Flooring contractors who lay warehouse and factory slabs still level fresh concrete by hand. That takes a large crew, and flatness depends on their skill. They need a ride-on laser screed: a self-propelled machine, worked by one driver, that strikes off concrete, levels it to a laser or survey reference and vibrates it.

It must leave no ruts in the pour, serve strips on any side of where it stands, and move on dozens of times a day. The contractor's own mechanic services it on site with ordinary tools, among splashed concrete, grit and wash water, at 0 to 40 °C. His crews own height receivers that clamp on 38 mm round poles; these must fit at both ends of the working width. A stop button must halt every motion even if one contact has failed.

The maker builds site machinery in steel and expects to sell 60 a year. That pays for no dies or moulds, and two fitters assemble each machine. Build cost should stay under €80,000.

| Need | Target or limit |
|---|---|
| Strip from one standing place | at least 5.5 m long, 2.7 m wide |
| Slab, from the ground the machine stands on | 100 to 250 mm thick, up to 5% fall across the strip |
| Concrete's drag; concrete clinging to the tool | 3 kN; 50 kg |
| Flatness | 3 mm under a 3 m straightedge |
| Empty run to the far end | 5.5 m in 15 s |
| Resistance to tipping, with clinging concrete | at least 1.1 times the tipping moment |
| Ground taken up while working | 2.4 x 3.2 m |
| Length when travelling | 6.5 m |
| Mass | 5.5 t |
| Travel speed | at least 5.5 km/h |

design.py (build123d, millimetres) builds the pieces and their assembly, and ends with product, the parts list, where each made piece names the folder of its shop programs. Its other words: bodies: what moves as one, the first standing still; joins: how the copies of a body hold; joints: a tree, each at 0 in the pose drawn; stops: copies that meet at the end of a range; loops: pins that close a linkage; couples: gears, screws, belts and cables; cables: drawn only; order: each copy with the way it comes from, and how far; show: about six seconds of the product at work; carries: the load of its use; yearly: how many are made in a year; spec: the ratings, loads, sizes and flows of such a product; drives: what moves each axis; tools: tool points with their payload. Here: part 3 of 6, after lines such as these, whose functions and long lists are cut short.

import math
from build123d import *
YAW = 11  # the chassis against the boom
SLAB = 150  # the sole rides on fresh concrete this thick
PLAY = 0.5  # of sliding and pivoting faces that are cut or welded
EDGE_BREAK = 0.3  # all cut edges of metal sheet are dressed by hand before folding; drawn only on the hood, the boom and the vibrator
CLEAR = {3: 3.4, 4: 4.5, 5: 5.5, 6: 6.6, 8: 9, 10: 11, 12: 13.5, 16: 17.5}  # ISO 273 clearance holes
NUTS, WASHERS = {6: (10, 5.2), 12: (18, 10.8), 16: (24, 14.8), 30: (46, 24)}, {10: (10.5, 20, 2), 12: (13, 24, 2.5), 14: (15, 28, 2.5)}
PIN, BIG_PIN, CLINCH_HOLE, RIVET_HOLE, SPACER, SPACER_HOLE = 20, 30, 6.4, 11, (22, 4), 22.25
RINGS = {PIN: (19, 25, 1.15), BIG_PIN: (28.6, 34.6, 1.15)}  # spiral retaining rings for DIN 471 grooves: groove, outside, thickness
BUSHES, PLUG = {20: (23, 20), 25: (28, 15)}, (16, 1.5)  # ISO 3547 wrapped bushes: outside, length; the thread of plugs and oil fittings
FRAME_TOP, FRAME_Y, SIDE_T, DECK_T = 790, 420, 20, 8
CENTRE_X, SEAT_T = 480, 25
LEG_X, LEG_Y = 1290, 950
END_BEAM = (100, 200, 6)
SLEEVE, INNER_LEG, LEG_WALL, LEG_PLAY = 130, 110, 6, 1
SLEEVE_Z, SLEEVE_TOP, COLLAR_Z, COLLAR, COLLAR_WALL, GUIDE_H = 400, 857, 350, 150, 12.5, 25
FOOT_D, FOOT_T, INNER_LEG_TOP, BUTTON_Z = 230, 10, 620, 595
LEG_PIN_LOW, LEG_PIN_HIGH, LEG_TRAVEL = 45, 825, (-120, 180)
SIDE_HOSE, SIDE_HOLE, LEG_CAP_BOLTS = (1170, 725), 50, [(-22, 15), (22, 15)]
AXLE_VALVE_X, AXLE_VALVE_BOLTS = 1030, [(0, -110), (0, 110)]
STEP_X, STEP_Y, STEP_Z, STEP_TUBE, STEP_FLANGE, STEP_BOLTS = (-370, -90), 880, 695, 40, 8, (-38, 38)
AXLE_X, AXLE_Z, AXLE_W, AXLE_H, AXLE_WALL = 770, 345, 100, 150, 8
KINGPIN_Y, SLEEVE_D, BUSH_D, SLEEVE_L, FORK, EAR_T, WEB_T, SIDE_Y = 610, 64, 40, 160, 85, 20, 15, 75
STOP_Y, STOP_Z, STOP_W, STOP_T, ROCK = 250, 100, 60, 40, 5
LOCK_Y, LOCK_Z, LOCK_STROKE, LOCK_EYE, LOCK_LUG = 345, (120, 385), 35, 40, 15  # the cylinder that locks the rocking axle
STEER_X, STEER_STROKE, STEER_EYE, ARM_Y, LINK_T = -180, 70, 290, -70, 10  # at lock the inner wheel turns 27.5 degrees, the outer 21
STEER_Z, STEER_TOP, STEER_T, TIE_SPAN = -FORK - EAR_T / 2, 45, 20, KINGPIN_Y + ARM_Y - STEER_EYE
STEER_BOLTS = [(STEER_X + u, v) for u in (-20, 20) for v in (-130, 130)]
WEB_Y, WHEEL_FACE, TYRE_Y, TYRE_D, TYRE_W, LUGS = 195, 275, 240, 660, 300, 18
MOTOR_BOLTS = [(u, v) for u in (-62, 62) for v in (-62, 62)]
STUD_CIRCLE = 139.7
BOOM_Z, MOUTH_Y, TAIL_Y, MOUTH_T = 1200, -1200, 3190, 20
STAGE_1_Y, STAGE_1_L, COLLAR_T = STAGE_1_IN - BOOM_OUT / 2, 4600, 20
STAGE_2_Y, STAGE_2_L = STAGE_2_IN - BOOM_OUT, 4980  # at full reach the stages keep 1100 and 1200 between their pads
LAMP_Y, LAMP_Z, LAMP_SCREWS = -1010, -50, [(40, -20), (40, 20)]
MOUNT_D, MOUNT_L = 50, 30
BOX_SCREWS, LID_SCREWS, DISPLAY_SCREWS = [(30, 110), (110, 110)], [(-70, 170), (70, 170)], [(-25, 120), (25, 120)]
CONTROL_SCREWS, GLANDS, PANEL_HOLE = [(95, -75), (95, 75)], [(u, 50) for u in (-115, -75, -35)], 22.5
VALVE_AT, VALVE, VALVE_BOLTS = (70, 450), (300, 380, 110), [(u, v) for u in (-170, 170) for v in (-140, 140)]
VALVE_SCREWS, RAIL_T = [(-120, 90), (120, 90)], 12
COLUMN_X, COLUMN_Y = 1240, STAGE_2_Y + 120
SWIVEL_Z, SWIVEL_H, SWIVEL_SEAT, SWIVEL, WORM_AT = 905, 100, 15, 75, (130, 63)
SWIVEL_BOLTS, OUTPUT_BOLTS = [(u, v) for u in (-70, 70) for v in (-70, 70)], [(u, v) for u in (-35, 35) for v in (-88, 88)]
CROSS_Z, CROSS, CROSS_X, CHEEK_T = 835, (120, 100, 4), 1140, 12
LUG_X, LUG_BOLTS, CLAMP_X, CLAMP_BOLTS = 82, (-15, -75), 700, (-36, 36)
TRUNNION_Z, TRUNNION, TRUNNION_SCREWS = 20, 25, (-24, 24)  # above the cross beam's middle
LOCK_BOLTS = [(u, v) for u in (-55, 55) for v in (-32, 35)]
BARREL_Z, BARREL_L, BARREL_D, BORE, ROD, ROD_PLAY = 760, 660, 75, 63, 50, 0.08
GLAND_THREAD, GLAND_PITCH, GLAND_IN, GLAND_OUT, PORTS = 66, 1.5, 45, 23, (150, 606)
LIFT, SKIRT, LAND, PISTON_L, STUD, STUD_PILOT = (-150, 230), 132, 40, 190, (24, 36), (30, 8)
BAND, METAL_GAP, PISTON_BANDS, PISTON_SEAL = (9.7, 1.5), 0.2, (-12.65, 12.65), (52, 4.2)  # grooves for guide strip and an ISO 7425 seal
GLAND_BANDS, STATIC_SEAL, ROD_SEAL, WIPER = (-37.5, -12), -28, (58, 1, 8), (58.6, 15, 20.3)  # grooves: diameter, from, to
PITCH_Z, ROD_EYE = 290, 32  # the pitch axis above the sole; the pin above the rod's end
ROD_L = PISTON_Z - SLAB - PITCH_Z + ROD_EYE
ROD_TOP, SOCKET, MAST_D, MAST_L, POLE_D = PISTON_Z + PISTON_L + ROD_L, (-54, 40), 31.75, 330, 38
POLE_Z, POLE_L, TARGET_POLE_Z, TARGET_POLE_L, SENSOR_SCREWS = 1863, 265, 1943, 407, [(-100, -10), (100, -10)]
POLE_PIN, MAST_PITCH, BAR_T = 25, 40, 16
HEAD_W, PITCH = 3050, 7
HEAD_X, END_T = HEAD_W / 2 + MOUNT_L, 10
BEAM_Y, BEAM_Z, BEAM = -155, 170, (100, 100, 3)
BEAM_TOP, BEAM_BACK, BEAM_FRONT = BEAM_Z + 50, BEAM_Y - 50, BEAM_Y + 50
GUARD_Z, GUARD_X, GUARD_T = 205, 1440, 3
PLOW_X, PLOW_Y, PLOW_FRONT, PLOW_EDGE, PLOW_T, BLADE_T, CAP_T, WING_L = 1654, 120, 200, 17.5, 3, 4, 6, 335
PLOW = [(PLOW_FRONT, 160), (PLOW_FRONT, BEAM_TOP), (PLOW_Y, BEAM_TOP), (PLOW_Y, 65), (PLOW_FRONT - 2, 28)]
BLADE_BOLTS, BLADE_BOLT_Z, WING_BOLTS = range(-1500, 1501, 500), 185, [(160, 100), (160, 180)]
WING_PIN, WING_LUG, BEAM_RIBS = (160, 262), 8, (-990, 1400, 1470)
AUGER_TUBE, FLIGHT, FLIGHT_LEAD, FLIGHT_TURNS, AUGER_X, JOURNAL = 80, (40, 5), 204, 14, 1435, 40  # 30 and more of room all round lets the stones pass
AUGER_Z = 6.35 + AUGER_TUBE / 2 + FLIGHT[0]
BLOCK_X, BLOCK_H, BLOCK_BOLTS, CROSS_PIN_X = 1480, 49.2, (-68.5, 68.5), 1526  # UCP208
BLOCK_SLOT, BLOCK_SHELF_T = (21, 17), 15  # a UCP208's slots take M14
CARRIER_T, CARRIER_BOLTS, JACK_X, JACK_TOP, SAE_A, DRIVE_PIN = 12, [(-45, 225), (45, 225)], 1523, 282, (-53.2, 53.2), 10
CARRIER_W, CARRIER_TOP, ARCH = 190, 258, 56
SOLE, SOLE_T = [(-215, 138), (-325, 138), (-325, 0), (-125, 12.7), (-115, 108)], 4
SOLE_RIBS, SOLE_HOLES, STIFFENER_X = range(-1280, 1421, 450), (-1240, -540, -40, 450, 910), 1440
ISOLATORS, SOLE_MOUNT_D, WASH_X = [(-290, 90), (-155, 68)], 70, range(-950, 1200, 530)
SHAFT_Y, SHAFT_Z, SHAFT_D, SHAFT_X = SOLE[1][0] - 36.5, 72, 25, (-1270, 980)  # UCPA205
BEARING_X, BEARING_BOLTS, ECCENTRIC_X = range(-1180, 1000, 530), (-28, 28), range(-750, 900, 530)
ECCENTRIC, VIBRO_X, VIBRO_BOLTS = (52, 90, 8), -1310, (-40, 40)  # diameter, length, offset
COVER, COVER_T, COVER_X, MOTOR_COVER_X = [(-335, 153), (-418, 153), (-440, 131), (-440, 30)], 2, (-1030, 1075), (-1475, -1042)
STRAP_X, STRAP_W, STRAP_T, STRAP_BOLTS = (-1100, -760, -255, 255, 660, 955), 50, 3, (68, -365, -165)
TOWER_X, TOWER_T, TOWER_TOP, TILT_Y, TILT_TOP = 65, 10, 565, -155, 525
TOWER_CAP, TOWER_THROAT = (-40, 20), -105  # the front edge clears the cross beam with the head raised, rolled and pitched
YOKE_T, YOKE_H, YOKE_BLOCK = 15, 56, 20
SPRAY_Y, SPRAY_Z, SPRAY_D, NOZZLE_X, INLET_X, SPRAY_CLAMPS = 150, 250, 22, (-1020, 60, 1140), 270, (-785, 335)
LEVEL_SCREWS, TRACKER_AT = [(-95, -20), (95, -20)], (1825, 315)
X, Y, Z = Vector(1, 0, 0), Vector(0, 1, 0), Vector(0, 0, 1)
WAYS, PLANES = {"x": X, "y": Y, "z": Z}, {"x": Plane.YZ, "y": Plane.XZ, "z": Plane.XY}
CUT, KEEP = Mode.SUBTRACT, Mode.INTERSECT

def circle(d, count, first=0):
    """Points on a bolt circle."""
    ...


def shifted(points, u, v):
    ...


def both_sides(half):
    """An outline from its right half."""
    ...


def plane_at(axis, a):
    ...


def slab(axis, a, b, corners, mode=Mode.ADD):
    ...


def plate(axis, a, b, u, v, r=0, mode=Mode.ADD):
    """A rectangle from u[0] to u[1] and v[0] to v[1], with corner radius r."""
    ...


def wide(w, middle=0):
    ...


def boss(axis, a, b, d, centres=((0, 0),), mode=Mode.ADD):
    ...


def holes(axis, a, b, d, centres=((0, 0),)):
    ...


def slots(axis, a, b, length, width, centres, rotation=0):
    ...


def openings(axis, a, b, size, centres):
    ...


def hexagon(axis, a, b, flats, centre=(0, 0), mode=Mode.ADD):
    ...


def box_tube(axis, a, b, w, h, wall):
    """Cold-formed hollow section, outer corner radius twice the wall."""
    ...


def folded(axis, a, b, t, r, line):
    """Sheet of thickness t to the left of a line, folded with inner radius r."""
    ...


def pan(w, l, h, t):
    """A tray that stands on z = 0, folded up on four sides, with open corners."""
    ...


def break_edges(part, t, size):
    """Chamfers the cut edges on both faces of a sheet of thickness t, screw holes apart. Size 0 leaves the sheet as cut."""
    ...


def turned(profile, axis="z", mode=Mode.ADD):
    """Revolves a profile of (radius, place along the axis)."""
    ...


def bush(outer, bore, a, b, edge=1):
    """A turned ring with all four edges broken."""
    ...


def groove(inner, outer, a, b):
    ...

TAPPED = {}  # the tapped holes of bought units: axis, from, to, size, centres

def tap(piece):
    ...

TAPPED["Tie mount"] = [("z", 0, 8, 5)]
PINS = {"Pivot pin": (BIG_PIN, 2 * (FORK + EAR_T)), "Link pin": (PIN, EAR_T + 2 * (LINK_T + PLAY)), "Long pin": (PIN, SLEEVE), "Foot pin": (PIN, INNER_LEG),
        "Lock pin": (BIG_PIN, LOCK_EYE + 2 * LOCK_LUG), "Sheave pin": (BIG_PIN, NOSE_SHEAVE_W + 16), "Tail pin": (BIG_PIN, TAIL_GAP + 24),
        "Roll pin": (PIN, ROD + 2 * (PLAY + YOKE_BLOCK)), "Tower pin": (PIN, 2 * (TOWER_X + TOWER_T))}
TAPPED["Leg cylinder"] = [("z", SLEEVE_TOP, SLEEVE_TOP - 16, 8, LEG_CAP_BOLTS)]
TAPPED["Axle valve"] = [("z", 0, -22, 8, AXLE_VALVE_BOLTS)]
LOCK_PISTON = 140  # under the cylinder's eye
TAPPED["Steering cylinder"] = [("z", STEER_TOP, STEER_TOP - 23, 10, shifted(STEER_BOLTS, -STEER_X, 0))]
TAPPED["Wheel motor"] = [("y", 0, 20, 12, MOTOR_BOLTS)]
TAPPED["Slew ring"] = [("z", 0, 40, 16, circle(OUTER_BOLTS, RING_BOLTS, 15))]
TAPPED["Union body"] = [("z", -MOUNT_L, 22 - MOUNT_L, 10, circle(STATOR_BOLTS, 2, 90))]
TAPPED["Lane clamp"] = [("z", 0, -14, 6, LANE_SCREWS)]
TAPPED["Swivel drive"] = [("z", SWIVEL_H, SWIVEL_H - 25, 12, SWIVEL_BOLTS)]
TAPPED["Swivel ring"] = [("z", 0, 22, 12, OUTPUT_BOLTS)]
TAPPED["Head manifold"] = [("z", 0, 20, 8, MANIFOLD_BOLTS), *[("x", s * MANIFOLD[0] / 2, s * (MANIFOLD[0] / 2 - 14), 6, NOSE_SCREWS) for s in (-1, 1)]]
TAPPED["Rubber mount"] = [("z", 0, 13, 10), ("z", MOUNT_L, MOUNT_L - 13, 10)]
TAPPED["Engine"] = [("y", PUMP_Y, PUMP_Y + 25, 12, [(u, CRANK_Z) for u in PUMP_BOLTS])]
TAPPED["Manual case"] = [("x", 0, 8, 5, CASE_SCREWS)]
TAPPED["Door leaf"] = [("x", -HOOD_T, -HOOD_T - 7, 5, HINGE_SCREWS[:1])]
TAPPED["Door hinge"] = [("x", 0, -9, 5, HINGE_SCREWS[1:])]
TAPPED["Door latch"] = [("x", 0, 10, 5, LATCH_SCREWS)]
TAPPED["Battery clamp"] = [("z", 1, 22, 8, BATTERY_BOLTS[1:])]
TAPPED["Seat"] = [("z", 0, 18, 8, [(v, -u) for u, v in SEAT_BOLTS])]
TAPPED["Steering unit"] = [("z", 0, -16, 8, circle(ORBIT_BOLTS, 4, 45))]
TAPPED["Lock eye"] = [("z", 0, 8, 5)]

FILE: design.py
TAPPED["Controller"] = [("z", 0, 12, 6, shifted(CONTROL_SCREWS, -CONTROL_SCREWS[0][0], 0))]
TAPPED["Grade display"] = [("z", 0, 12, 6, [(u, 0) for u, _ in DISPLAY_SCREWS])]


def make_controller():
    with BuildPart() as p:
        plate("z", 0, 14, wide(84), wide(176), 8)
        plate("z", 14, 42, wide(84), wide(124), 8)
        plate("z", 42, 62, wide(44), (-50, -20), 4)  # keyed socket
        tap("Controller")
    return p.part


def make_grade_display():
    with BuildPart() as p:
        plate("z", 0, 14, wide(80), wide(44), 15)
        boss("z", 14, 80, 26)
        with Locations(Pos(0, 0, 94) * Rot(-20, 35, 0)):
            Box(150, 190, 40)
        tap("Grade display")
    return p.part


TAPPED["Valve bank"] = [("x", s * VALVE[0] / 2, s * (VALVE[0] / 2 - 14), 6, VALVE_SCREWS) for s in (-1, 1)]


def make_valve_bank():
    w, l, h = VALVE
    with BuildPart() as p:
        plate("z", 0, h, wide(w), wide(l))
        plate("z", 0, 10, wide(w + 70), wide(l - 60), 10)
        boss("z", h, h + 58, 38, [(u, v) for u in (-90, 90) for v in range(-150, 151, 60)])
        holes("z", 0, 10, CLEAR[8], VALVE_BOLTS)
        tap("Valve bank")
    return p.part


def make_valve_rail():
    with BuildPart() as p:
        plate("z", 0, RAIL_T, wide(30), wide(VALVE[1] - 60), 5)
        holes("z", 0, RAIL_T, 8, [(0, v) for _, v in VALVE_BOLTS[:2]])
    return p.part


def make_valve_cover():
    w, l, _ = VALVE
    with BuildPart() as p:  # origin on its top, upside down
        pan(w + 4, l + 8, 116, 2)
        holes("x", -w, w, CLEAR[6], VALVE_SCREWS)
        openings("x", -w, w, (110, 25, 12), [(0, 38)])  # grips
    return p.part


def make_work_lamp():
    with BuildPart() as p:  # stands on the wall and shines toward -x
        plate("z", 0, 6, (-15, 55), wide(66), 8)
        plate("z", 6, 75, wide(24), wide(20))
        plate("x", -45, 20, wide(110), (70, 180), 18)
        plate("x", -45, -40, wide(92), (79, 171), 12, CUT)
        holes("z", 0, 6, CLEAR[6], LAMP_SCREWS)
    return p.part


# ================================================================ Cross beam (z from its middle) and columns
def make_cross_beam():
    with BuildPart() as p:
        box_tube("x", -CROSS_X, CROSS_X, *CROSS)
        holes("y", *wide(CROSS[0]), SPACER_HOLE, both_sides([(LUG_X, LUG_BOLTS[0])]))
        holes("y", -CROSS[0], 0, RIVET_HOLE, both_sides([(CLAMP_X, v) for v in CLAMP_BOLTS]))
    return p.part


def make_cheek():
    with BuildPart() as p:  # origin on the column's axis, the beam toward -x
        slab("y", *wide(CHEEK_T), [(-170, -38, 5), (-120, -55, 20), (82, -55, 8), (82, 56, 8), (52, 56, 10), (28, 80, 30), (-28, 80, 30), (-52, 56, 10), (-120, 56, 20), (-170, 38, 5)])
        holes("y", *wide(CHEEK_T), TRUNNION, [(0, TRUNNION_Z)])
        holes("y", *wide(CHEEK_T), 8, [(u, TRUNNION_Z) for u in TRUNNION_SCREWS])
        holes("y", *wide(CHEEK_T), CLEAR[12], LOCK_BOLTS)
    return p.part


def make_mount_plate():
    t = SWIVEL_Z - CROSS_Z - CROSS[1] / 2
    with BuildPart() as p:
        plate("z", 0, t, wide(300), wide(240), 30)
        holes("z", 0, t, 14, OUTPUT_BOLTS)
    return p.part


def make_mount_lug():
    with BuildPart() as p:
        slab("y", *wide(CHEEK_T), both_sides([(16, -100, 12), (24, -45, 20), (24, CROSS[1] / 2)]))
        holes("y", *wide(CHEEK_T), CLEAR[12], [(0, v) for v in LUG_BOLTS])
    return p.part


def make_hose_clamp():
    with BuildPart() as p:  # stands on the beam's face
        plate("z", 0, 50, wide(40), wide(104), 5)
        plate("x", *wide(40), wide(56), (3, 45), 6, CUT)
        holes("z", 0, 50, CLEAR[8], [(0, v) for v in CLAMP_BOLTS])
    return p.part


def make_trunnion_pin():
    r = TRUNNION / 2 - 0.05
    with BuildPart() as p:
        turned([(0, -30), (r - 1, -30), (r, -29), (r, 0), (35, 0), (35, 9), (34, 10), (0, 10)])
        holes("z", 0, 10, CLEAR[8], [(u, 0) for u in TRUNNION_SCREWS])
    return p.part


def column_block(length, eye):
    plate("y", *wide(length), wide(140), (-45, 55))
    holes("z", -45, 55, BARREL_D + 0.2)
    holes("y", *wide(length), eye, [(0, TRUNNION_Z)])


def make_fixed_block():
    with BuildPart() as p:  # the left column is bolted rigid
        column_block(CROSS[0], TRUNNION)
        for s in (-1, 1):
            holes("y", *sorted((s * 28, s * CROSS[0] / 2)), 12, LOCK_BOLTS)
    return p.part


def make_swing_block():
    with BuildPart() as p:  # the right column swings, so that the head can roll
        column_block(CROSS[0] - 2 * PLAY, BUSHES[TRUNNION][0])
    return p.part


def make_column_barrel():
    o, i, thread = BARREL_D / 2, BORE / 2, GLAND_THREAD / 2
    mouth = [(o, 1), (o - 1, 0), (thread + 0.5, 0), (thread, 0.5), (thread, 19), (thread + 0.25, 19), (thread + 0.25, 22), (i + 0.6, 22), (i, 25)]
    with BuildPart() as p:
        turned([*mouth, *[(r, BARREL_L - z) for r, z in reversed(mouth)]])
        holes("x", -o, 0, 12.5, [(0, z) for z in PORTS])
    return p.part


def make_port_elbow():
    with BuildPart() as p:  # 37 degree flare, pointing to -z
        boss("x", -4, 3, 12.4)
        plate("x", -44, 0, wide(22), wide(22), 4)
        hexagon("z", -45, -11, 19, (-33, 0))
        holes("x", -39, 3, 8)
        holes("z", -45, 0, 6, [(-33, 0)])
    return p.part


CARTRIDGE_AT = (-20, 0)


def make_valve_body():
    with BuildPart() as p:  # on the lower port, its flare pointing to +z
        boss("x", -4, 3, 12.4)
        plate("x", -46, 0, wide(40), (-17, 20), 3)
        hexagon("z", 20, 45, 19, (-33, 0))
        holes("x", -36, 3, 8)
        holes("z", 0, 45, 6, [(-33, 0)])
        holes("y", -20, 12, PLUG[0], [CARTRIDGE_AT])
    return p.part


def make_holding_valve():
    with BuildPart() as p:  # holds the head if a hose bursts; the upper port's pressure opens it
        turned([(0, -30), (6, -30), (6, -12), (PLUG[0] / 2, -12), (PLUG[0] / 2, 0), (7, 0), (7, 28), (0, 28)])
        hexagon("z", 0, 14, 22)
    return p.part


def make_column_gland():
    thread, spigot, rod = GLAND_THREAD / 2, BORE / 2 - 0.05, ROD / 2 + METAL_GAP
    with BuildPart() as p:
        turned([(rod + 1, -GLAND_IN), (spigot - 1, -GLAND_IN), (spigot, 1 - GLAND_IN), (spigot, -19.5), (thread, -18), (thread, -4), (thread - 1.2, -4), (thread - 1.2, 0),
                (39, 0), (39, GLAND_OUT - 2), (37, GLAND_OUT), (26.5, GLAND_OUT), (26.5, WIPER[1]), (rod, WIPER[1]), (rod, 1 - GLAND_IN)])
        groove(spigot - 2.45, 40, *wide(4, STATIC_SEAL))
        for z in GLAND_BANDS:
            groove(0, ROD / 2 + BAND[1], *wide(BAND[0], z))
        for d, a, b in (ROD_SEAL, WIPER):
            groove(0, d / 2, a, b)
        for axis in "xy":  # for a hook spanner
            for s in (-1, 1):
                holes(axis, *sorted((s * 34, s * 39)), 6, [(0, GLAND_OUT / 2)])
    return p.part


def make_rod_seal():
    (d, a, b), r = ROD_SEAL, ROD / 2
    with BuildPart() as p:  # a U-cup, open toward the oil; its lips are drawn as free
        turned([(r + 0.2, b), (r - 0.45, a + 1.6), (r + 0.8, a + 0.7), (r + 2, b - 3), (d / 2 - 0.8, a + 0.7), (d / 2 + 0.3, a + 1.6), (d / 2 - 0.2, b)])
    return p.part


def make_rod_wiper():
    (d, a, b), r = WIPER, ROD / 2
    with BuildPart() as p:  # its lip is drawn as free
        turned([(r + 0.4, a), (d / 2, a), (d / 2, b - 0.3), (r + 1.4, b - 0.3), (r + 1.4, GLAND_OUT), (r - 0.4, GLAND_OUT + 1), (r + 0.4, b)])
    return p.part


def guide_band(outside):
    with BuildPart() as p:
        bush(outside, outside - 2 * BAND[1] + 0.06, *wide(BAND[0] - 0.2), 0.3)
    return p.part


def make_rod_band():
    return guide_band(ROD + 2 * BAND[1])


def make_piston_band():
    return guide_band(BORE - 0.06)


def make_piston_seal():
    inner, outer = PISTON_SEAL[0] / 2, BORE / 2 + 0.8
    with BuildPart() as p:  # drawn as free
        turned([(inner, -1), (inner + 1, -1.8), (outer - 1.8, -1.8), (outer, -0.6), (outer, 0.6), (outer - 1.8, 1.8), (inner + 1, 1.8), (inner, 1)])
    return p.part


def make_column_piston():
    r, stud, top, middle = BORE / 2 - METAL_GAP, STUD[0] / 2, SKIRT + LAND, SKIRT + LAND / 2
    pilot, step = STUD_PILOT[0] / 2 - 0.02, STUD_PILOT[1]
    end = [(0, STUD[1]), (stud - 2, STUD[1]), (stud, STUD[1] - 2), (stud, step + 6), (stud - 2.2, step + 6), (stud - 2.2, step), (pilot - 1, step), (pilot, step - 1), (pilot, 0)]
    with BuildPart() as p:  # its two necks limit the stroke and keep the ports open; pilots centre the rods
        turned([*[(u, -v) for u, v in end], (28, 0), (28, SKIRT), (r - 1, SKIRT), (r, SKIRT + 1), (r, top - 1), (r - 1, top), (28, top), (28, PISTON_L), *shifted(end[::-1], 0, PISTON_L)])
        groove(PISTON_SEAL[0] / 2, BORE, *wide(PISTON_SEAL[1], middle))
        for z in PISTON_BANDS:
            groove(BORE / 2 - BAND[1], BORE, *wide(BAND[0], middle + z))
    return p.part


def make_column_rod():
    r = (ROD - ROD_PLAY) / 2
    with BuildPart() as p:  # origin on the end that takes the piston; the seals ride up that end's long lead-in
        turned([(0, -ROD_L), (r - 1, -ROD_L), (r, 2 - ROD_L), (r, -6), (r - 2, 0), (0, 0)])
        holes("z", -54, 0, STUD[0])
        holes("z", -STUD_PILOT[1] - 1, 0, STUD_PILOT[0])
        holes("y", -ROD, ROD, PIN, [(0, ROD_EYE - ROD_L)])
    return p.part


def make_mast_socket():
    low, high = SOCKET
    with BuildPart() as p:  # origin on the rod's top
        turned([(26, low), (34, low), (35, low + 1), (35, high - 2), (33, high), (17, high), (16, high - 1), (16, 0), (ROD / 2, 0), (ROD / 2, low + 1)])
        holes("x", 0, 35, 8, [(0, low / 2), (0, high / 2)])
    return p.part


def make_mast():
    with BuildPart() as p:
        boss("z", 0, MAST_L, MAST_D)
        holes("z", 0, MAST_L, MAST_D - 6)
        holes("x", *wide(MAST_D), CLEAR[6], [(0, POLE_Z + POLE_PIN - ROD_TOP + MAST_PITCH * k) for k in range(-2, 3)])  # the pole's heights
    return p.part


def pole(length):
    with BuildPart() as p:
        boss("z", 0, length, POLE_D)
        holes("z", 0, length, POLE_D - 6)
        holes("x", *wide(POLE_D), CLEAR[6], [(0, POLE_PIN)])
    return p.part


def make_short_pole():
    return pole(POLE_L)


def make_pole_cap():
    r = POLE_D / 2
    with BuildPart() as p:  # stretched over the pole
        turned([(r - 0.3, -20), (r + 1.5, -20), (r + 1.5, 2, 2), (0, 2), (0, 0), (r - 0.3, 0)])
    return p.part


def make_target_pole():
    return pole(TARGET_POLE_L)


def make_pole_clamp():
    with BuildPart() as p:  # grips the sensor's lead
        bush(POLE_D + 14, POLE_D, 0, 40)
        plate("z", 5, 35, (-POLE_D / 2 - 18, -POLE_D / 2 - 4), wide(20), 3)
    return p.part


def make_target_bar():
    with BuildPart() as p:
        plate("z", 0, BAR_T, wide(228), wide(50), 12)
        holes("z", 0, BAR_T, 16)  # takes the target's stem
        holes("z", 0, BAR_T, CLEAR[6], SENSOR_SCREWS)
    return p.part

def make_target():
    with BuildPart() as p:
        turned([(0, -16), (8, -16), (8, 0), (17, 0), (17, 40), (52, 48), (55, 68), (40, 68), (40, 128), (52, 128), (52, 133), (40, 133), (40, 193), (54, 193), (54, 210, 5), (0, 210)])
    return p.part


def make_target_window():
    with BuildPart() as p:
        turned([(40, 68), (50, 68), (50, 128), (40, 128)])
    return p.part


TAPPED["Slope sensor"] = [("z", 0, -16, 6, SENSOR_SCREWS)]


def make_slope_sensor():
    with BuildPart() as p:  # hangs under the bar, before the pole
        slab("y", -70, -22, both_sides([(50, -72, 10), (55, -48), (112, -36, 6), (112, -16)]))
        plate("z", -36, -16, wide(224), (-30, 4))
        plate("z", -36, -16, wide(44), (-22, 4), mode=CUT)
        boss("z", -16, 0, 16, SENSOR_SCREWS)
        tap("Slope sensor")
    return p.part


# ================================================================ Head
GUARD = [(BEAM_FRONT, GUARD_Z), (45, GUARD_Z), (PLOW_Y, GUARD_Z - 43)]  # its upper face


def make_head_beam():
    with BuildPart() as p:
        box_tube("x", -HEAD_X, HEAD_X, *BEAM)
        holes("z", 0, BEAM[1], RIVET_HOLE, [(x, STRAP_BOLTS[2] - BEAM_Y) for x in STRAP_X])
    return p.part


def make_auger_guard():
    with BuildPart() as p:
        folded("x", -GUARD_X, GUARD_X, GUARD_T, 4, GUARD[::-1])
    return p.part


def make_head_rib():
    with BuildPart() as p:
        slab("x", *wide(6), [(BEAM_FRONT - 34, BEAM_TOP), (BEAM_FRONT, BEAM_TOP, 2 * BEAM[2]), *GUARD, (PLOW_Y, BEAM_TOP + 14, 6), (BEAM_FRONT - 34, BEAM_TOP + 14, 6)])
    return p.part


def make_beam_rib():
    r, top = 2 * BEAM[2], BEAM_TOP + 14
    with BuildPart() as p:
        slab("x", *wide(6), [(BEAM_BACK - 12, 150, 4), (BEAM_BACK, 150), (BEAM_BACK, BEAM_TOP, r), (BEAM_FRONT, BEAM_TOP, r), *GUARD, (PLOW_Y, top, 6), (BEAM_BACK - 12, top, 18)])
    return p.part


def make_end_plate():
    t, (back, front) = wide(END_T), wide(CARRIER_W)
    with BuildPart() as p:  # the auger throws the surplus out through the arch
        slab("x", *t, [(-335, 25, 10), (back, 25, 8), (back, AUGER_Z + ARCH, 30), (front, AUGER_Z + ARCH, 30), (front, 25, 8), (PLOW_Y, 25, 8), (PLOW_Y, BEAM_TOP + 10, 10),
                       (75, JACK_TOP - 12, 20), (-90, JACK_TOP - 12, 20), (-215, 235, 30), (-335, 150, 20)])
        slots("x", *t, 33, CLEAR[12], shifted(CARRIER_BOLTS, 0, -6), 90)  # the auger is let down as its flight wears
        slots("x", *t, 25, CLEAR[10], ISOLATORS, 90)  # they set the sole's height and attack angle
    return p.part


def make_end_guard():
    with BuildPart() as p:
        slab("y", *wide(6), [(0, 35), (25, 12, 8), (75, 12, 12), (75, 215, 12), (35, 215, 12), (0, 145)])
    return p.part


def make_jack_lug():
    with BuildPart() as p:
        plate("z", -12, 0, (-20, HEAD_X + END_T + 8 - JACK_X), wide(50), 8)
        holes("z", -12, 0, 12.5)
    return p.part


def make_tower_plate():
    t = wide(TOWER_T)
    with BuildPart() as p:
        slab("x", *t, [(BEAM_BACK - 20, 150, 5), (BEAM_BACK, 150), (BEAM_BACK, BEAM_TOP), (BEAM_FRONT, BEAM_TOP), *GUARD, (PLOW_Y, 240, 10), (45, 338, 30), (TOWER_THROAT, 338, 40),
                       (TILT_Y + TOWER_CAP[1], TOWER_TOP), (TILT_Y + TOWER_CAP[0], TOWER_TOP), (BEAM_BACK - 20, 330, 100)])
        holes("x", *t, TRUNNION, [(0, PITCH_Z)])
        holes("x", *t, 8, [(u, PITCH_Z) for u in TRUNNION_SCREWS])
        holes("x", *t, PIN, [(TILT_Y, TILT_TOP)])
        slots("x", *t, 84, 42, [(TILT_Y, PITCH_Z)], 90)
    return p.part


def make_tower_cap():
    with BuildPart() as p:
        plate("z", 0, TOWER_T, wide(2 * (TOWER_X + TOWER_T)), TOWER_CAP, 6)
    return p.part


def make_yoke_side():
    with BuildPart() as p:
        h, front = YOKE_H / 2, ROD / 2 + PLAY + YOKE_BLOCK
        slab("x", *wide(YOKE_T), [(front + 6, -h, 6), (front + 6, h, 6), (-front - 10, h), (TILT_Y - 24, h - 6, 20), (TILT_Y - 24, 6 - h, 20), (-front - 10, -h)])
        holes("x", *wide(YOKE_T), BUSHES[TRUNNION][0])
        holes("x", *wide(YOKE_T), PIN, [(TILT_Y, 0)])
    return p.part


YOKE_IN = TOWER_X - PLAY - YOKE_T


def make_yoke_block():
    with BuildPart() as p:
        plate("y", *wide(YOKE_BLOCK), wide(2 * YOKE_IN), wide(YOKE_H - 6))
        holes("y", *wide(YOKE_BLOCK), BUSHES[PIN][0])
    return p.part


TILT_SPAN, TILT_STROKE = TILT_TOP - PITCH_Z, 20


def make_tilt_cylinder():
    with BuildPart() as p:  # bore 40; origin in its upper eye
        boss("x", *wide(2 * (TOWER_X - PLAY)), 38)
        boss("z", -160, -12, 52)
        plate("z", -70, -35, wide(50), (-64, 0), 6)
        holes("x", *wide(2 * TOWER_X), PIN)
        holes("z", -160, -130, 22)
        holes("z", -130, -100 + 2 * TILT_STROKE, 40)
    return p.part


def make_tilt_rod():
    piston = TILT_SPAN - 130 + TILT_STROKE
    with BuildPart() as p:  # origin in its eye
        boss("x", *wide(2 * (YOKE_IN - PLAY)), 38)
        boss("z", 0, piston, 21.8)
        boss("z", piston, piston + 30, 39.8)
        holes("x", *wide(2 * TOWER_X), PIN)
    return p.part


def plow_section(a, b, bolts):
    folded("x", a, b, PLOW_T, 5, PLOW)
    holes("y", PLOW_FRONT - PLOW_T, PLOW_FRONT, CLEAR[10], [(x, BLADE_BOLT_Z) for x in bolts])


def make_plow():
    with BuildPart() as p:
        plow_section(-PLOW_X, PLOW_X, BLADE_BOLTS)
        holes("z", BEAM_TOP - PLOW_T, BEAM_TOP, CLEAR[6], [(x, SPRAY_Y + 26) for x in SPRAY_CLAMPS])
    return p.part


def make_plow_wing():
    with BuildPart() as p:
        plow_section(*wide(WING_L), wide(WING_L - 100))
    return p.part


def make_plow_cap():
    with BuildPart() as p:
        slab("x", *wide(CAP_T), [(PLOW_FRONT, BEAM_TOP, 5), (PLOW_Y, BEAM_TOP, 5), (*PLOW[3], 5), (PLOW_FRONT, PLOW[4][1] - 1)])
        holes("x", *wide(CAP_T), CLEAR[10], WING_BOLTS)
    return p.part


def make_wing_lug():
    z = WING_PIN[1]
    with BuildPart() as p:  # origin under the bolt on which the wing is hung
        slab("y", 0, WING_LUG, [(10, BEAM_TOP), (65, BEAM_TOP), (14, z + 20, 18), (-20, z + 20, 18), (-20, z - 16, 12)])
        holes("y", 0, WING_LUG, CLEAR[12], [(0, z)])
    return p.part


BEVEL_LAND = 2


def blade(length, bolts):
    """Lies on its face, cutting edge along y = 0; slots set the edge 14.5 to 20.5 above the sole."""
    with BuildPart() as p:
        slab("x", *wide(length), [(0, 0), (BEAM_TOP - PLOW_EDGE, 0), (BEAM_TOP - PLOW_EDGE, BLADE_T), (BLADE_T - BEVEL_LAND, BLADE_T), (0, BEVEL_LAND)])
        slots("z", 0, BLADE_T, 17, CLEAR[10], [(x, BLADE_BOLT_Z - PLOW_EDGE) for x in bolts], 90)
    return p.part


def make_plow_blade():
    return blade(2 * (PLOW_X + CAP_T), BLADE_BOLTS)


def make_wing_blade():
    return blade(WING_L, wide(WING_L - 100))


def make_tracker_post():
    x, z = TRACKER_AT[0] - PLOW_X - CAP_T, TRACKER_AT[1]
    with BuildPart() as p:
        slab("y", -8, 0, [(0, 115), (72, 135, 15), (72, z - 17, 8), (x + 35, z - 17, 12), (x + 35, z + 17, 12), (45, z + 17, 10), (45, 175, 10), (0, 165)])
        holes("y", -8, 0, CLEAR[10], [(x, z)])
    return p.part


TAPPED["Sonic tracker"] = [("y", 0, 18, 10)]


def make_sonic_tracker():
    with BuildPart() as p:  # origin on its mounting bolt
        slab("y", 0, 80, both_sides([(50, -155, 8), (50, -90, 20), (42, -60, 20), (60, 30, 30), (45, 62, 35)]))
        tap("Sonic tracker")
    return p.part


def make_level_pad():
    with BuildPart() as p:
        plate("z", 0, 8, wide(260), wide(90, LEVEL_SCREWS[0][1]), 8)
        holes("z", 0, 8, 6, LEVEL_SCREWS)
    return p.part


def make_level_sensor():
    y = LEVEL_SCREWS[0][1]
    with BuildPart() as p:
        plate("z", 0, 5, wide(214), wide(50, y), 6)
        plate("z", 5, 62, wide(140), wide(70, y), 6)
        holes("z", 0, 5, CLEAR[6], LEVEL_SCREWS)
    return p.part


# ---- Auger (along z) and what carries it
def make_auger_tube():
    with BuildPart() as p:
        boss("z", -AUGER_X, AUGER_X, AUGER_TUBE)
        holes("z", -AUGER_X, AUGER_X, AUGER_TUBE - 8)
    return p.part


FLIGHT_R = (AUGER_TUBE + FLIGHT[0]) / 2 + 0.1


def make_auger_flight():
    with BuildPart() as p:  # one turn of flat bar, wound on edge
        with BuildLine() as path:
            Helix(FLIGHT_LEAD, FLIGHT_LEAD, FLIGHT_R)
        with BuildSketch(Plane.XZ):
            with Locations((FLIGHT_R, 0)):
                Rectangle(*FLIGHT)
        sweep(path=path.line, is_frenet=True)
    return p.part


def make_auger_stub():
    plug, r, end = AUGER_TUBE / 2 - 4.2, JOURNAL / 2 - 0.01, HEAD_X - CARRIER_T - 2 - AUGER_X
    with BuildPart() as p:  # the same at both ends, so that the auger can be turned round
        turned([(0, -20), (plug - 1, -20), (plug, -19), (plug, 3), (plug - 1, 4), (24, 4), (24, BLOCK_X - 19 - AUGER_X), (r, BLOCK_X - 19 - AUGER_X), (r, end - 1), (r - 1, end), (0, end)])
        holes("z", end - 40, end, 25)
        holes("x", -JOURNAL, JOURNAL, DRIVE_PIN, [(0, CROSS_PIN_X - AUGER_X)])
    return p.part


def make_drive_pin():
    with BuildPart() as p:
        boss("z", 0, JOURNAL, DRIVE_PIN + 0.02)
    return p.part


def make_pillow_block():
    with BuildPart() as p:  # UCP208, hanging
        boss("x", *wide(34), 98)
        plate("x", *wide(34), wide(98), (0, BLOCK_H))
        plate("z", BLOCK_H - 18, BLOCK_H, wide(54), wide(184), 10)
        holes("x", *wide(34), 56)
        turned([(0, -10), (34, -10), (34, 10), (0, 10)], "x", CUT)
        slots("z", BLOCK_H - 18, BLOCK_H, *BLOCK_SLOT, [(0, v) for v in BLOCK_BOLTS], 90)
    return p.part


TAPPED["Auger race"] = [("z", 27.9, JOURNAL / 2 - 2, 8, [(23, 0)])]


def make_auger_race():
    with BuildPart() as p:
        turned([(JOURNAL / 2, -19), (27.9, -19), (27.9, -9.9), (33.9, -9.9), (33.9, 9.9), (27.9, 9.9), (27.9, 30), (JOURNAL / 2, 30)], "x")
        tap("Auger race")
    return p.part


def make_auger_carrier():
    with BuildPart() as p:
        plate("x", -CARRIER_T, 0, wide(CARRIER_W), (AUGER_Z - ARCH, CARRIER_TOP), 15)
        holes("x", -CARRIER_T, 0, 83.5, [(0, AUGER_Z)])  # SAE A pilot, loose so that the motor can line up on the auger
        holes("x", -CARRIER_T, 0, 12, [*CARRIER_BOLTS, *[(u, AUGER_Z) for u in SAE_A]])
    return p.part


def make_idler_carrier():
    with BuildPart() as p:  # stops just below the top of the arch
        plate("x", -CARRIER_T, 0, wide(CARRIER_W), (AUGER_Z + BLOCK_H, CARRIER_TOP), 5)
        holes("x", -CARRIER_T, 0, 12, CARRIER_BOLTS)
    return p.part


def make_bearing_shelf():
    with BuildPart() as p:
        plate("z", 0, BLOCK_SHELF_T, (-30, HEAD_X - CARRIER_T - BLOCK_X), wide(180))
        holes("z", 0, BLOCK_SHELF_T, 14, [(0, v) for v in BLOCK_BOLTS])
        holes("z", 0, BLOCK_SHELF_T, 10, [(JACK_X - BLOCK_X, 0)])
    return p.part


def make_auger_motor():
    with BuildPart() as p:  # SAE A two-bolt flange
        boss("x", -6, 0, 82.5)
        slab("x", 0, 15, [(-76, 0, 14), (0, -58, 44), (76, 0, 14), (0, 58, 44)])
        boss("x", 15, 60, 78)
        boss("x", 60, 150, 86)
        plate("z", 0, 52, (20, 70), wide(70), 6)
        holes("x", -6, 30, 25)
        holes("x", 0, 15, CLEAR[12], [(u, 0) for u in SAE_A])
    return p.part


def make_auger_shaft():
    with BuildPart() as p:
        boss("x", -48, 29.8, 24.9)
        holes("z", -20, 20, DRIVE_PIN + 0.3, [(CROSS_PIN_X - HEAD_X, 0)])
    return p.part


# ---- Vibrator
TAPPED["Sole mount"] = TAPPED["Rubber mount"]


def make_sole_mount():
    with BuildPart() as p:  # 240 N/mm in shear
        boss("z", 0, MOUNT_L, SOLE_MOUNT_D)
        tap("Sole mount")
    return p.part


def make_vibrator_sole(edge=EDGE_BREAK):
    wall = SOLE[1][0], SOLE[1][0] + SOLE_T
    with BuildPart() as p:  # its front wall rises to the head beam and keeps the concrete out
        folded("x", *wide(HEAD_W - 12), SOLE_T, 5, SOLE)
        holes("y", *wall, CLEAR[10], [(x, SHAFT_Z + v) for x in BEARING_X for v in BEARING_BOLTS])
        holes("z", SOLE[0][1] - SOLE_T, SOLE[0][1], 22, [(x, -292) for x in SOLE_HOLES])
        slots("y", *wall, 60, 16, [(x, 26) for x in WASH_X])  # wash water runs out here
        break_edges(p.part, SOLE_T, edge)
    return p.part


def make_sole_rib():
    (back, top), wall = SOLE[0], SOLE[1][0] + SOLE_T
    floor = lambda y: SOLE_T + 0.1 + (y - SOLE[2][0]) * SOLE[3][1] / (SOLE[3][0] - SOLE[2][0])
    with BuildPart() as p:
        slab("x", *wide(6), [(back, top - SOLE_T), (wall + 10, top - SOLE_T), (wall, top - SOLE_T - 10), (wall, 36), (wall + 30, floor(wall + 30)), (back + 40, floor(back + 40)), (back, 60, 30)])
    return p.part


def make_sole_tab():
    with BuildPart() as p:
        slab("y", *wide(6), both_sides([(26, 0), (26, 28, 4), (8, 28, 4), (6, 40, 4)]))
    return p.part


def make_sole_stiffener():
    wall, top = SOLE[1]
    with BuildPart() as p:
        slab("x", *wide(6), [(wall, 12), (wall - 12, 12, 5), (wall - 12, top + 12, 15), (wall + 85, top + 12, 5), (wall + 85, top), (wall, top, SOLE_T + 5)])
    return p.part


def make_vibrator_cap():
    with BuildPart() as p:
        slab("x", *wide(6), [(*SOLE[0], 3), (*SOLE[1], 9), (*SOLE[2], 9), (*SOLE[3], 9), (*SOLE[4], 3), (-213, 110, 5)])
        holes("x", *wide(6), CLEAR[10], ISOLATORS)
    return p.part


TAPPED["Shaft block"] = [("y", 36.5, 22.5, 10, [(0, v) for v in BEARING_BOLTS])]
TAPPED["Shaft race"] = [("z", 17.9, SHAFT_D / 2 - 2, 6, [(18, 0)])]


def make_shaft_block():
    with BuildPart() as p:  # UCPA205, tapped base
        boss("x", *wide(26), 72)
        plate("y", 20, 36.5, wide(45), wide(84), 6)
        holes("x", *wide(45), 36)
        turned([(0, -7), (24, -7), (24, 7), (0, 7)], "x", CUT)
        tap("Shaft block")
    return p.part


def make_shaft_race():
    with BuildPart() as p:
        turned([(SHAFT_D / 2, -14), (17.9, -14), (17.9, -6.9), (23.9, -6.9), (23.9, 6.9), (17.9, 6.9), (17.9, 23), (SHAFT_D / 2, 23)], "x")
        tap("Shaft race")
    return p.part


def make_vibrator_shaft():
    with BuildPart() as p:
        boss("z", 0, SHAFT_X[1] - SHAFT_X[0], SHAFT_D - 0.02)
    return p.part


def make_eccentric():
    d, length, offset = ECCENTRIC
    with BuildPart() as p:  # four of them give 4.7 kN at 3000 a minute
        boss("x", *wide(length), d, [(0, -offset)])
        holes("x", *wide(length), SHAFT_D)
        holes("z", -d, 0, 10)
    return p.part


def make_coupling():
    with BuildPart() as p:
        turned([(9, -25), (19, -25), (20, -24), (20, 24), (19, 25), (SHAFT_D / 2 + 1, 25), (SHAFT_D / 2, 24), (SHAFT_D / 2, 0), (8, 0), (8, -24)])
        holes("x", 0, 20, 8, [(0, -13), (0, 13)])
    return p.part


def make_motor_bracket():
    with BuildPart() as p:
        slab("x", -10, 0, [(SOLE[1][0] - SHAFT_Y, -56), (SOLE[1][0] - SHAFT_Y, 54), (-36, 54, 20), (-36, -56, 20)])
        holes("x", -10, 0, 45)  # the motor lines up on the coupling before it is screwed tight
        holes("x", -10, 0, CLEAR[8], [(0, v) for v in VIBRO_BOLTS])
    return p.part


TAPPED["Vibrator motor"] = [("x", 0, -14, 8, [(0, v) for v in VIBRO_BOLTS])]


def make_vibrator_motor():
    with BuildPart() as p:
        plate("x", -14, 0, wide(64), wide(102), 20)
        plate("x", -120, -14, wide(66), wide(80), 22)
        boss("x", 0, 6, 43.8)
        holes("x", -30, 6, 16)
        tap("Vibrator motor")
    return p.part


def make_vibrator_spindle():
    with BuildPart() as p:
        boss("x", -29.8, SHAFT_X[0] - VIBRO_X + 8, 15.96)
    return p.part


def shaft_cover(ends, edge):
    with BuildPart() as p:
        folded("x", *ends, COVER_T, 5, COVER)
        straps = [x for x in STRAP_X if ends[0] < x < ends[1]]
        holes("y", COVER[-1][0], COVER[-1][0] + COVER_T, CLEAR[8], [(x, STRAP_BOLTS[0]) for x in straps])
        holes("z", COVER[0][1] - COVER_T, COVER[0][1], CLEAR[8], [(x, STRAP_BOLTS[1]) for x in straps])
        break_edges(p.part, COVER_T, edge)
    return p.part


def make_shaft_cover(edge=EDGE_BREAK):
    return shaft_cover(COVER_X, edge)


def make_motor_cover(edge=EDGE_BREAK):
    return shaft_cover(MOTOR_COVER_X, edge)


def make_cover_strap():
    top, face = COVER[0][1], COVER[-1][0]
    with BuildPart() as p:
        folded("x", *wide(STRAP_W), STRAP_T, 5, [(face, 42), COVER[2], COVER[1], (-290, top), (BEAM_BACK - 10, BEAM_TOP), (-140, BEAM_TOP)])
        holes("y", face - STRAP_T, face, CLEAR[8], [(0, STRAP_BOLTS[0])])
        holes("z", top, BEAM_TOP + STRAP_T, CLEAR[8], [(0, y) for y in STRAP_BOLTS[1:]])
    return p.part


# ---- Spray bar
def make_spray_bar():
    ends = NOZZLE_X[0] - 25, NOZZLE_X[-1] + 25
    with BuildPart() as p:
        boss("x", *ends, SPRAY_D)
        holes("x", *ends, SPRAY_D - 4)
        holes("y", -SPRAY_D, 0, 7, [(x, 0) for x in NOZZLE_X])
        holes("z", 0, SPRAY_D, 9, [(INLET_X, 0)])
    return p.part


def make_bar_end():
    with BuildPart() as p:
        boss("z", 0, 3, SPRAY_D)
    return p.part


def make_spray_nozzle():
    with BuildPart() as p:  # points to -y
        boss("x", *wide(36), 40)
        turned([(0, -58), (9, -58), (9, -50), (19, -50), (19, -32), (12, -32), (12, -14), (0, -14)], "y")
        holes("x", *wide(36), SPRAY_D)
        holes("y", -58, 0, 3)
    return p.part


def make_spray_inlet():
    with BuildPart() as p:
        boss("x", *wide(36), 40)
        boss("z", 14, 55, 20)
        holes("x", *wide(36), SPRAY_D)
        holes("z", 0, 55, 9)
    return p.part


def make_pipe_clamp():
    with BuildPart() as p:
        plate("x", *wide(32), (-20, 38), (BEAM_TOP - SPRAY_Z, 26), 3)
        holes("x", *wide(32), SPRAY_D)
        holes("z", -40, 40, CLEAR[6], [(0, 26)])
    return p.part


# ================================================================ Assembly: where each copy goes, in the order of work
# Every screw without a lock nut, the set screws too, goes in with medium thread locker; those in the tank lids with thread sealant.
PLACES, BODIES, JOINS = {}, {"chassis": []}, []


def at(x=0, y=0, z=0, up=Z, side=None):
    """A place whose own +z points up, and whose own +x points to side."""
    return Location(Plane((x, y, z), side or (Y if abs(up.X) > 0.9 else X), up))


def standing(axis, level, centres, sign=1, frame=Pos()):
    """Places at that level of the axis, on its + or - side."""
    return [frame * at(*plane_at(axis, level).from_local_coords((u, v, 0)), WAYS[axis] * sign) for u, v in centres]


def turn(place, way):
    return (Location((0, 0, 0), tuple(place.orientation)) * Pos(way)).position


def listed(v):
    return [round(c, 5) + 0.0 for c in v]


class Group:
    """Pieces that are put together on one bench, in one frame. Each copy comes from "way", or along its own +z."""

    def __init__(self, name, body, frame):
        self.name, self.body, self.frame, self.steps = name, body, frame, []

    def add(self, piece, place, body=None):
        PLACES.setdefault(piece, []).append(self.frame * place)
        name = f"{piece}-{len(PLACES[piece])}"
        BODIES.setdefault(body or self.body, []).append(name)
        return name

    def step(self, names, way, travel):
        self.steps.append({"put": names, "from": listed(turn(self.frame, way)), "travel": travel} if self.steps else {"put": names})

    def put(self, piece, places=Pos(), way=None, travel=300, body=None, **joins):
        one, ways, names = isinstance(places, Location), {}, []
        for place in [places] if one else places:
            names.append(self.add(piece, place, body))
            ways.setdefault(tuple(listed(way or turn(place, Z))), []).append(names[-1])
            for kind, others in joins.items():
                JOINS.extend([names[-1], other, kind] for other in ([others] if isinstance(others, str) else others))
        for direction, together in ways.items():
            self.step(together, Vector(direction), travel)
        return names[0] if one else names

    def reach(self, piece, places, *moves):
        """Pieces that come in round a corner; the moves lead from their place outward."""
        self.steps.append({"put": [self.add(piece, place) for place in places], "path": [listed(turn(self.frame, Vector(move))) for move in moves]})

    def unit(self, parts, way, travel=300):
        """The parts of one bought unit: (piece, place, body) each."""
        names = [self.add(*part) for part in parts]
        self.step(names, way, travel)
        return names

    def take(self, group, way, travel=300, jog=()):
        """A group comes straight in, or ends with a jog, whose moves lead from its place outward."""
        self.steps.append({"group": group.name, "steps": group.steps})
        if jog:
            self.steps.append({"put": ["@" + group.name], "path": [listed(turn(self.frame, move)) for move in (*jog, way * travel)]})
        else:
            self.step(["@" + group.name], way, travel)

    def screws(self, piece, axis, level, centres, sign=1, frame=Pos(), body=None, washer=None):
        """Screws whose heads, or washers, bear at that level of the axis, on its + or - side."""
        if washer:
            self.put(f"Washer M{washer}", standing(axis, level, centres, sign, frame), travel=20, body=body)
            level += sign * WASHERS[washer][2]
        return self.put(piece, standing(axis, level, centres, sign, frame), travel=int(piece.rpartition("x")[2]) + 10, body=body)

    def weld_nuts(self, d, sheet, axis, level, centres, sign=1, frame=Pos()):
        self.put(f"Weld nut M{d}", standing(axis, level, centres, sign, frame), travel=20, weld=sheet)

    def rivet_nuts(self, tube, axis, level, centres, sign=1, frame=Pos()):
        self.put("Rivet nut", standing(axis, level, centres, sign, frame), travel=25, crimp=tube)  # upset behind the wall

    def trim(self, piece, sheet, axis, level, centres, sign=1, frame=Pos()):
        self.put(piece, standing(axis, level, centres, sign, frame), travel=15, snap=sheet)

    def pin(self, piece, place, body=None):
        """A headed pin through the middle of its grip, and the spiral ring that is wound into its groove."""
        d, grip = PINS[piece]
        name = self.put(piece, place * Pos(0, 0, grip / 2), travel=grip + 12, body=body)
        self.wind(f"Retaining ring {d}", place * Pos(0, 0, -grip / 2 - PLAY - 0.05 - RINGS[d][2]), body)
        return name

    def wind(self, piece, place, body=None):
        """A split ring or strip that is wound into its groove."""
        self.steps.append({"put": [self.add(piece, place, body)], "in_place": "wound"})

    def tie_mounts(self, axis, level, centres, sign, sheet, hole=None):
        """Inside a wall whose outer face lies at that level; they come in from below, or through a hole in the top."""
        for place in standing(axis, level - sign * sheet, centres, -sign):
            self.reach("Tie mount", [place], *([Vector(*hole, place.position.Z) - place.position, Z * 150] if hole else [WAYS[axis] * -15 * sign, -Z * 200]))
        self.screws("Screw M5x8", axis, level, centres, sign)

    def fitting(self, piece, place, sheet):
        name = self.put(piece, place, travel=50)
        self.put("Panel nut", place * at(z=-sheet, up=-Z), travel=40)
        return name


SIDES = (1, -1)
CHASSIS, UPPER, BOOM = Rot(0, 0, YAW), Pos(), Pos(0, 0, BOOM_Z)
AXLES = {"front": CHASSIS * Pos(AXLE_X, 0, AXLE_Z), "rear": CHASSIS * Rot(0, 0, 180) * Pos(AXLE_X, 0, AXLE_Z)}
LEGS = {f"leg {k + 1}": Pos(x * LEG_X, y * LEG_Y) * Rot(0, 0, 90 + 90 * y) for k, (x, y) in enumerate(((1, -1), (1, 1), (-1, 1), (-1, -1)))}
FIRST, SECOND = Pos(0, STAGE_1_Y, BOOM_Z), Pos(0, STAGE_2_Y, BOOM_Z)
NOSE, HEAD = Pos(0, COLUMN_Y, 0), Pos(0, COLUMN_Y, SLAB)
HANDS = {"left": -1, "right": 1}  # as seen from the head
machine = Group("machine", "chassis", Pos())
JOINTS, LOOPS, DRIVES, COUPLES, STOPS = [], [], [], [], []


def joint(name, kind, on, moves, frame, axis, span=None, **words):
    JOINTS.append({"name": name, "type": kind, "on": on, "moves": moves, "at": listed(frame.position), "axis": listed(turn(frame, axis)), **({"range": list(span)} if span else {}), **words})


def loop(first, second, frame, axis):
    LOOPS.append({"between": [first, second], "at": listed(frame.position), "axis": listed(turn(frame, axis))})


def drive(name, by, rated, speed, brake=True, peak=None):
    """Rated at 170 bar; the relief valves open at 210, unless a peak is given. A holding valve or a self-locking worm counts as a brake"""
    DRIVES.append({"joint": name, "by": list(by), "rated": rated, "peak": peak or round(rated * 210 / 170), "speed": speed, "brake": brake})


def weld_chassis():
    g = Group("chassis frame", "chassis", CHASSIS)
    ends = [Rot(0, 0, 0), Rot(0, 0, 180)]
    seat = g.put("Ring seat", Pos(0, 0, FRAME_TOP))
    sides = g.put("Chassis side", [end * Pos(0, SIDE_T / 2 - FRAME_Y, FRAME_TOP) for end in ends[::-1]], -Z, weld=seat)
    g.put("Bulkhead", [end * Pos(CENTRE_X - 20, 0, FRAME_TOP) for end in ends], -Z, weld=[seat, *sides])
    beams = []
    for end in ends:
        deck = g.put("Deck plate", end * Pos(CENTRE_X, 0, FRAME_TOP), weld=[seat, *sides])
        hangers = g.put("Axle hanger", [end * Pos(AXLE_X + s * (FORK + EAR_T / 2), 0, AXLE_Z) for s in SIDES], -Z, 600, weld=[deck, *sides])
        g.put("Axle stop", [end * Pos(AXLE_X, s * STOP_Y, AXLE_Z + STOP_Z) for s in SIDES], -Z, weld=hangers)
        beams.append(g.put("End beam", end * Pos(LEG_X, 0, FRAME_TOP + DECK_T - END_BEAM[1] / 2), turn(end, X), weld=sides))
    for k, leg in enumerate(LEGS.values()):
        sleeve = g.put("Leg sleeve", leg * Pos(0, 0, SLEEVE_Z), turn(leg, -Y), weld=beams[k // 2])
        g.put("Leg collar", leg * Pos(0, 0, COLLAR_Z), -Z, weld=sleeve)
        g.put("Leg gusset", leg * Pos(0, SLEEVE / 2, FRAME_TOP + DECK_T - END_BEAM[1]), turn(leg, X), weld=[sleeve, beams[k // 2]])
    for s, side in zip(SIDES, sides):
        g.trim("Side grommet", side, "y", s * FRAME_Y, both_sides([SIDE_HOSE]), s)
    for k, leg in enumerate(LEGS.values(), 1):
        g.trim("Leg grommet", f"Leg sleeve-{k}", "y", SLEEVE / 2, [(0, LEG_PIN_HIGH)], frame=leg)
    machine.take(g, Z)
    for end in ends:
        place = CHASSIS * end * Pos(AXLE_VALVE_X, 0, FRAME_TOP)
        machine.put("Axle valve", place, -Z)
        machine.screws("Screw M8x25", "z", DECK_T, AXLE_VALVE_BOLTS, frame=place)
    for k, end in enumerate(ends, 1):
        g = Group(f"step {k}", "chassis", CHASSIS * end * Pos(0, 0, STEP_Z))
        tread = g.put("Step tread", Pos(sum(STEP_X) / 2, -STEP_Y - STEP_TUBE / 2))
        g.put("Stirrup", Pos(0, -STEP_Y - STEP_TUBE / 2, -STEP_TUBE / 2), -Z, weld=tread)
        for x in STEP_X:
            g.put("Step flange", Pos(x, -FRAME_Y), Y, weld=g.put("Step arm", Pos(x, -STEP_Y), Y, weld=tread))
        machine.take(g, turn(g.frame, -Y))
        machine.screws("Bolt M10x20", "y", -FRAME_Y - STEP_FLANGE, [(x, v) for x in STEP_X for v in STEP_BOLTS], -1, g.frame)


def fit_legs():
    for name, leg in LEGS.items():
        frame, guide_z = CHASSIS * leg, COLLAR_Z + GUIDE_H / 2
        g = Group(name, name, frame)
        foot = g.put("Foot")
        tube = g.put("Inner leg", Pos(0, 0, FOOT_T), weld=foot)
        g.put("Leg guide", Pos(0, 0, guide_z), body="chassis")
        g.put("Wear button", [Rot(0, 0, a) * at(INNER_LEG / 2, 0, BUTTON_Z, X) for a in range(0, 360, 90)], travel=30, press=tube)
        ram = g.unit([("Leg cylinder", Pos(), "chassis"), ("Leg rod", Pos(), name)], Z, 550)
        g.pin("Foot pin", at(z=LEG_PIN_LOW, up=X))
        machine.take(g, -Z, 550)
        top = Group(name, "chassis", frame)
        top.steps = machine.steps
        top.pin("Long pin", at(z=LEG_PIN_HIGH, up=X))
        for s in SIDES:
            top.screws("Screw M6x16", "y", s * COLLAR / 2, [(0, guide_z)], s)
        top.put("Leg cap", Pos(0, 0, SLEEVE_TOP))
        top.screws("Bolt M8x20", "z", SLEEVE_TOP + DECK_T, LEG_CAP_BOLTS)
        joint(name, "slide", "chassis", name, frame * Pos(0, 0, SLEEVE_Z), Z, LEG_TRAVEL)
        drive(name, ram, 32000, 50)


def bushed(g, place, sleeve):
    g.put("Pivot bush", [place * at(z=s * SLEEVE_L / 2, up=Z * s) for s in SIDES], travel=45, press=sleeve)


def fit_axle_lock(g):
    """Locked, it lets both axles carry the tail's weight while the boom is slewed across."""
    low, high = (Pos(0, LOCK_Y, z) for z in LOCK_Z)
    lock = g.unit([("Lock cylinder", high, "lock barrel"), ("Lock rod", low, "lock rod")], Z)
    g.pin("Lock pin", low * at(up=X))
    joint("axle rock", "hinge", "chassis", g.body, g.frame, X, (-ROCK, ROCK), holds_by=lock)
    joint("lock pivot", "hinge", "chassis", "lock barrel", g.frame * high, X, (-4, 4))
    joint("lock ram", "slide", "lock barrel", "lock rod", g.frame * high * Pos(0, 0, -LOCK_PISTON), Z, wide(2 * LOCK_STROKE))
    loop("lock rod", g.body, g.frame * low, X)


def fit_axles():
    for end, frame in AXLES.items():
        body = "front axle" if end == "front" else "chassis"
        g = Group(f"{end} axle", body, frame)
        beam = g.put("Axle beam")
        seats = [at(up=X), Pos(0, KINGPIN_Y), Pos(0, -KINGPIN_Y)]
        sleeves = g.put("Pivot sleeve", seats, weld=beam)
        g.put("Steering bracket", Pos(0, 0, STEER_Z + STEER_TOP), -X, weld=beam)
        g.put("Axle spacer", [Pos(0, s * STOP_Y) for s in SIDES], weld=beam)
        if end == "front":
            g.put("Lock lug", [Pos(u * (LOCK_EYE + LOCK_LUG) / 2, LOCK_Y) for u in SIDES], weld=beam)
        for seat, sleeve in zip(seats, sleeves):
            bushed(g, seat, sleeve)
        if end == "front":
            fit_axle_lock(g)
        ram = g.unit([("Steering cylinder", Pos(STEER_X, 0, STEER_Z), body), ("Steering rod", Pos(STEER_X, 0, STEER_Z), f"{end} steering")], -Z)
        g.screws("Bolt M10x40", "z", STEER_Z + STEER_TOP + STEER_T, STEER_BOLTS)
        joint(f"{end} steering", "slide", body, f"{end} steering", frame * Pos(STEER_X, 0, STEER_Z), Y, wide(2 * STEER_STROKE))
        drive(f"{end} steering", ram, 19000, 60, peak=23000)  # the steering unit relieves at 100 bar
        for s, hand in zip(SIDES, "AB"):
            knuckle, wheel, rod = f"{end} knuckle {hand}", f"{end} wheel {hand}", f"{end} tie rod {hand}"
            place = Pos(0, s * KINGPIN_Y) * Rot(90 - 90 * s, 0, 0)
            k = Group(knuckle, knuckle, frame * place)
            web = k.put("Knuckle web", Pos(0, WEB_Y))
            ears = [k.put(piece, Pos(0, 0, v * s * (FORK + EAR_T / 2)), -Y, weld=web) for piece, v in (("Knuckle ear", 1), ("Knuckle arm", -1))]
            k.put("Knuckle side", [Pos(u * (FORK - 5), 0) for u in SIDES], -Y, weld=[web, *ears])
            k.put("Wrapped bush 20", Pos(STEER_X, ARM_Y, s * STEER_Z), travel=30, press=ears[1])
            motor = k.unit([("Wheel motor", Pos(0, WEB_Y + WEB_T), knuckle), ("Wheel hub", Pos(0, WHEEL_FACE), wheel)], Y)
            k.screws("Bolt M12x35", "y", WEB_Y, MOTOR_BOLTS, -1)
            g.take(k, Y * s)
            g.pin("Pivot pin", at(0, s * KINGPIN_Y), knuckle)
            inner, outer = (Pos(STEER_X, s * y, STEER_Z) for y in (STEER_EYE, STEER_EYE + TIE_SPAN))
            t = Group(rod, rod, frame * inner * Pos(0, s * TIE_SPAN / 2))
            middle = t.put("Tie web")
            t.put("Tie rod", [at(z=v * (EAR_T / 2 + PLAY + LINK_T / 2), up=Z * v) for v in SIDES], weld=middle)
            g.take(t, -X)
            g.pin("Link pin", outer, rod)
            g.pin("Link pin", inner, rod)
            g.unit([("Rim", place * Pos(0, TYRE_Y), wheel), ("Tyre", Pos(0, s * (KINGPIN_Y + TYRE_Y)) * Rot(0, 0, 0 if end == "front" else 180), wheel)], Y * s)
            g.put("Wheel nut", [place * at(u, WHEEL_FACE + 6, v, Y) for u, v in circle(STUD_CIRCLE, 5, 90)], travel=30, body=wheel)
            joint(knuckle, "hinge", body, knuckle, frame * place, Z * s, (-28, 28))
            joint(rod, "hinge", f"{end} steering", rod, frame * inner, Z, (-12, 12))
            loop(rod, knuckle, frame * outer, Z)
            joint(wheel, "hinge", knuckle, wheel, frame * place * Pos(0, WEB_Y + WEB_T + 20), Y * s * (1 if end == "front" else -1))
            drive(wheel, motor, 750, 310)
        if end == "rear":
            g.put("Axle packer", [Pos(0, s * STOP_Y, AXLE_H / 2) for s in SIDES])
        machine.take(g, -Z, 500, [-Z * 70, turn(frame, Y) * 15] if end == "front" else ())  # the lock's valve passes outboard of the axle stop
        under = Group(end, "chassis", frame)
        under.steps = machine.steps
        under.pin("Pivot pin", at(up=X))
        if end == "rear":
            under.screws("Bolt M12x200", "z", -AXLE_H / 2, [(0, s * STOP_Y) for s in SIDES], -1)
        else:
            under.pin("Pivot pin", at(0, LOCK_Y, LOCK_Z[1], X))
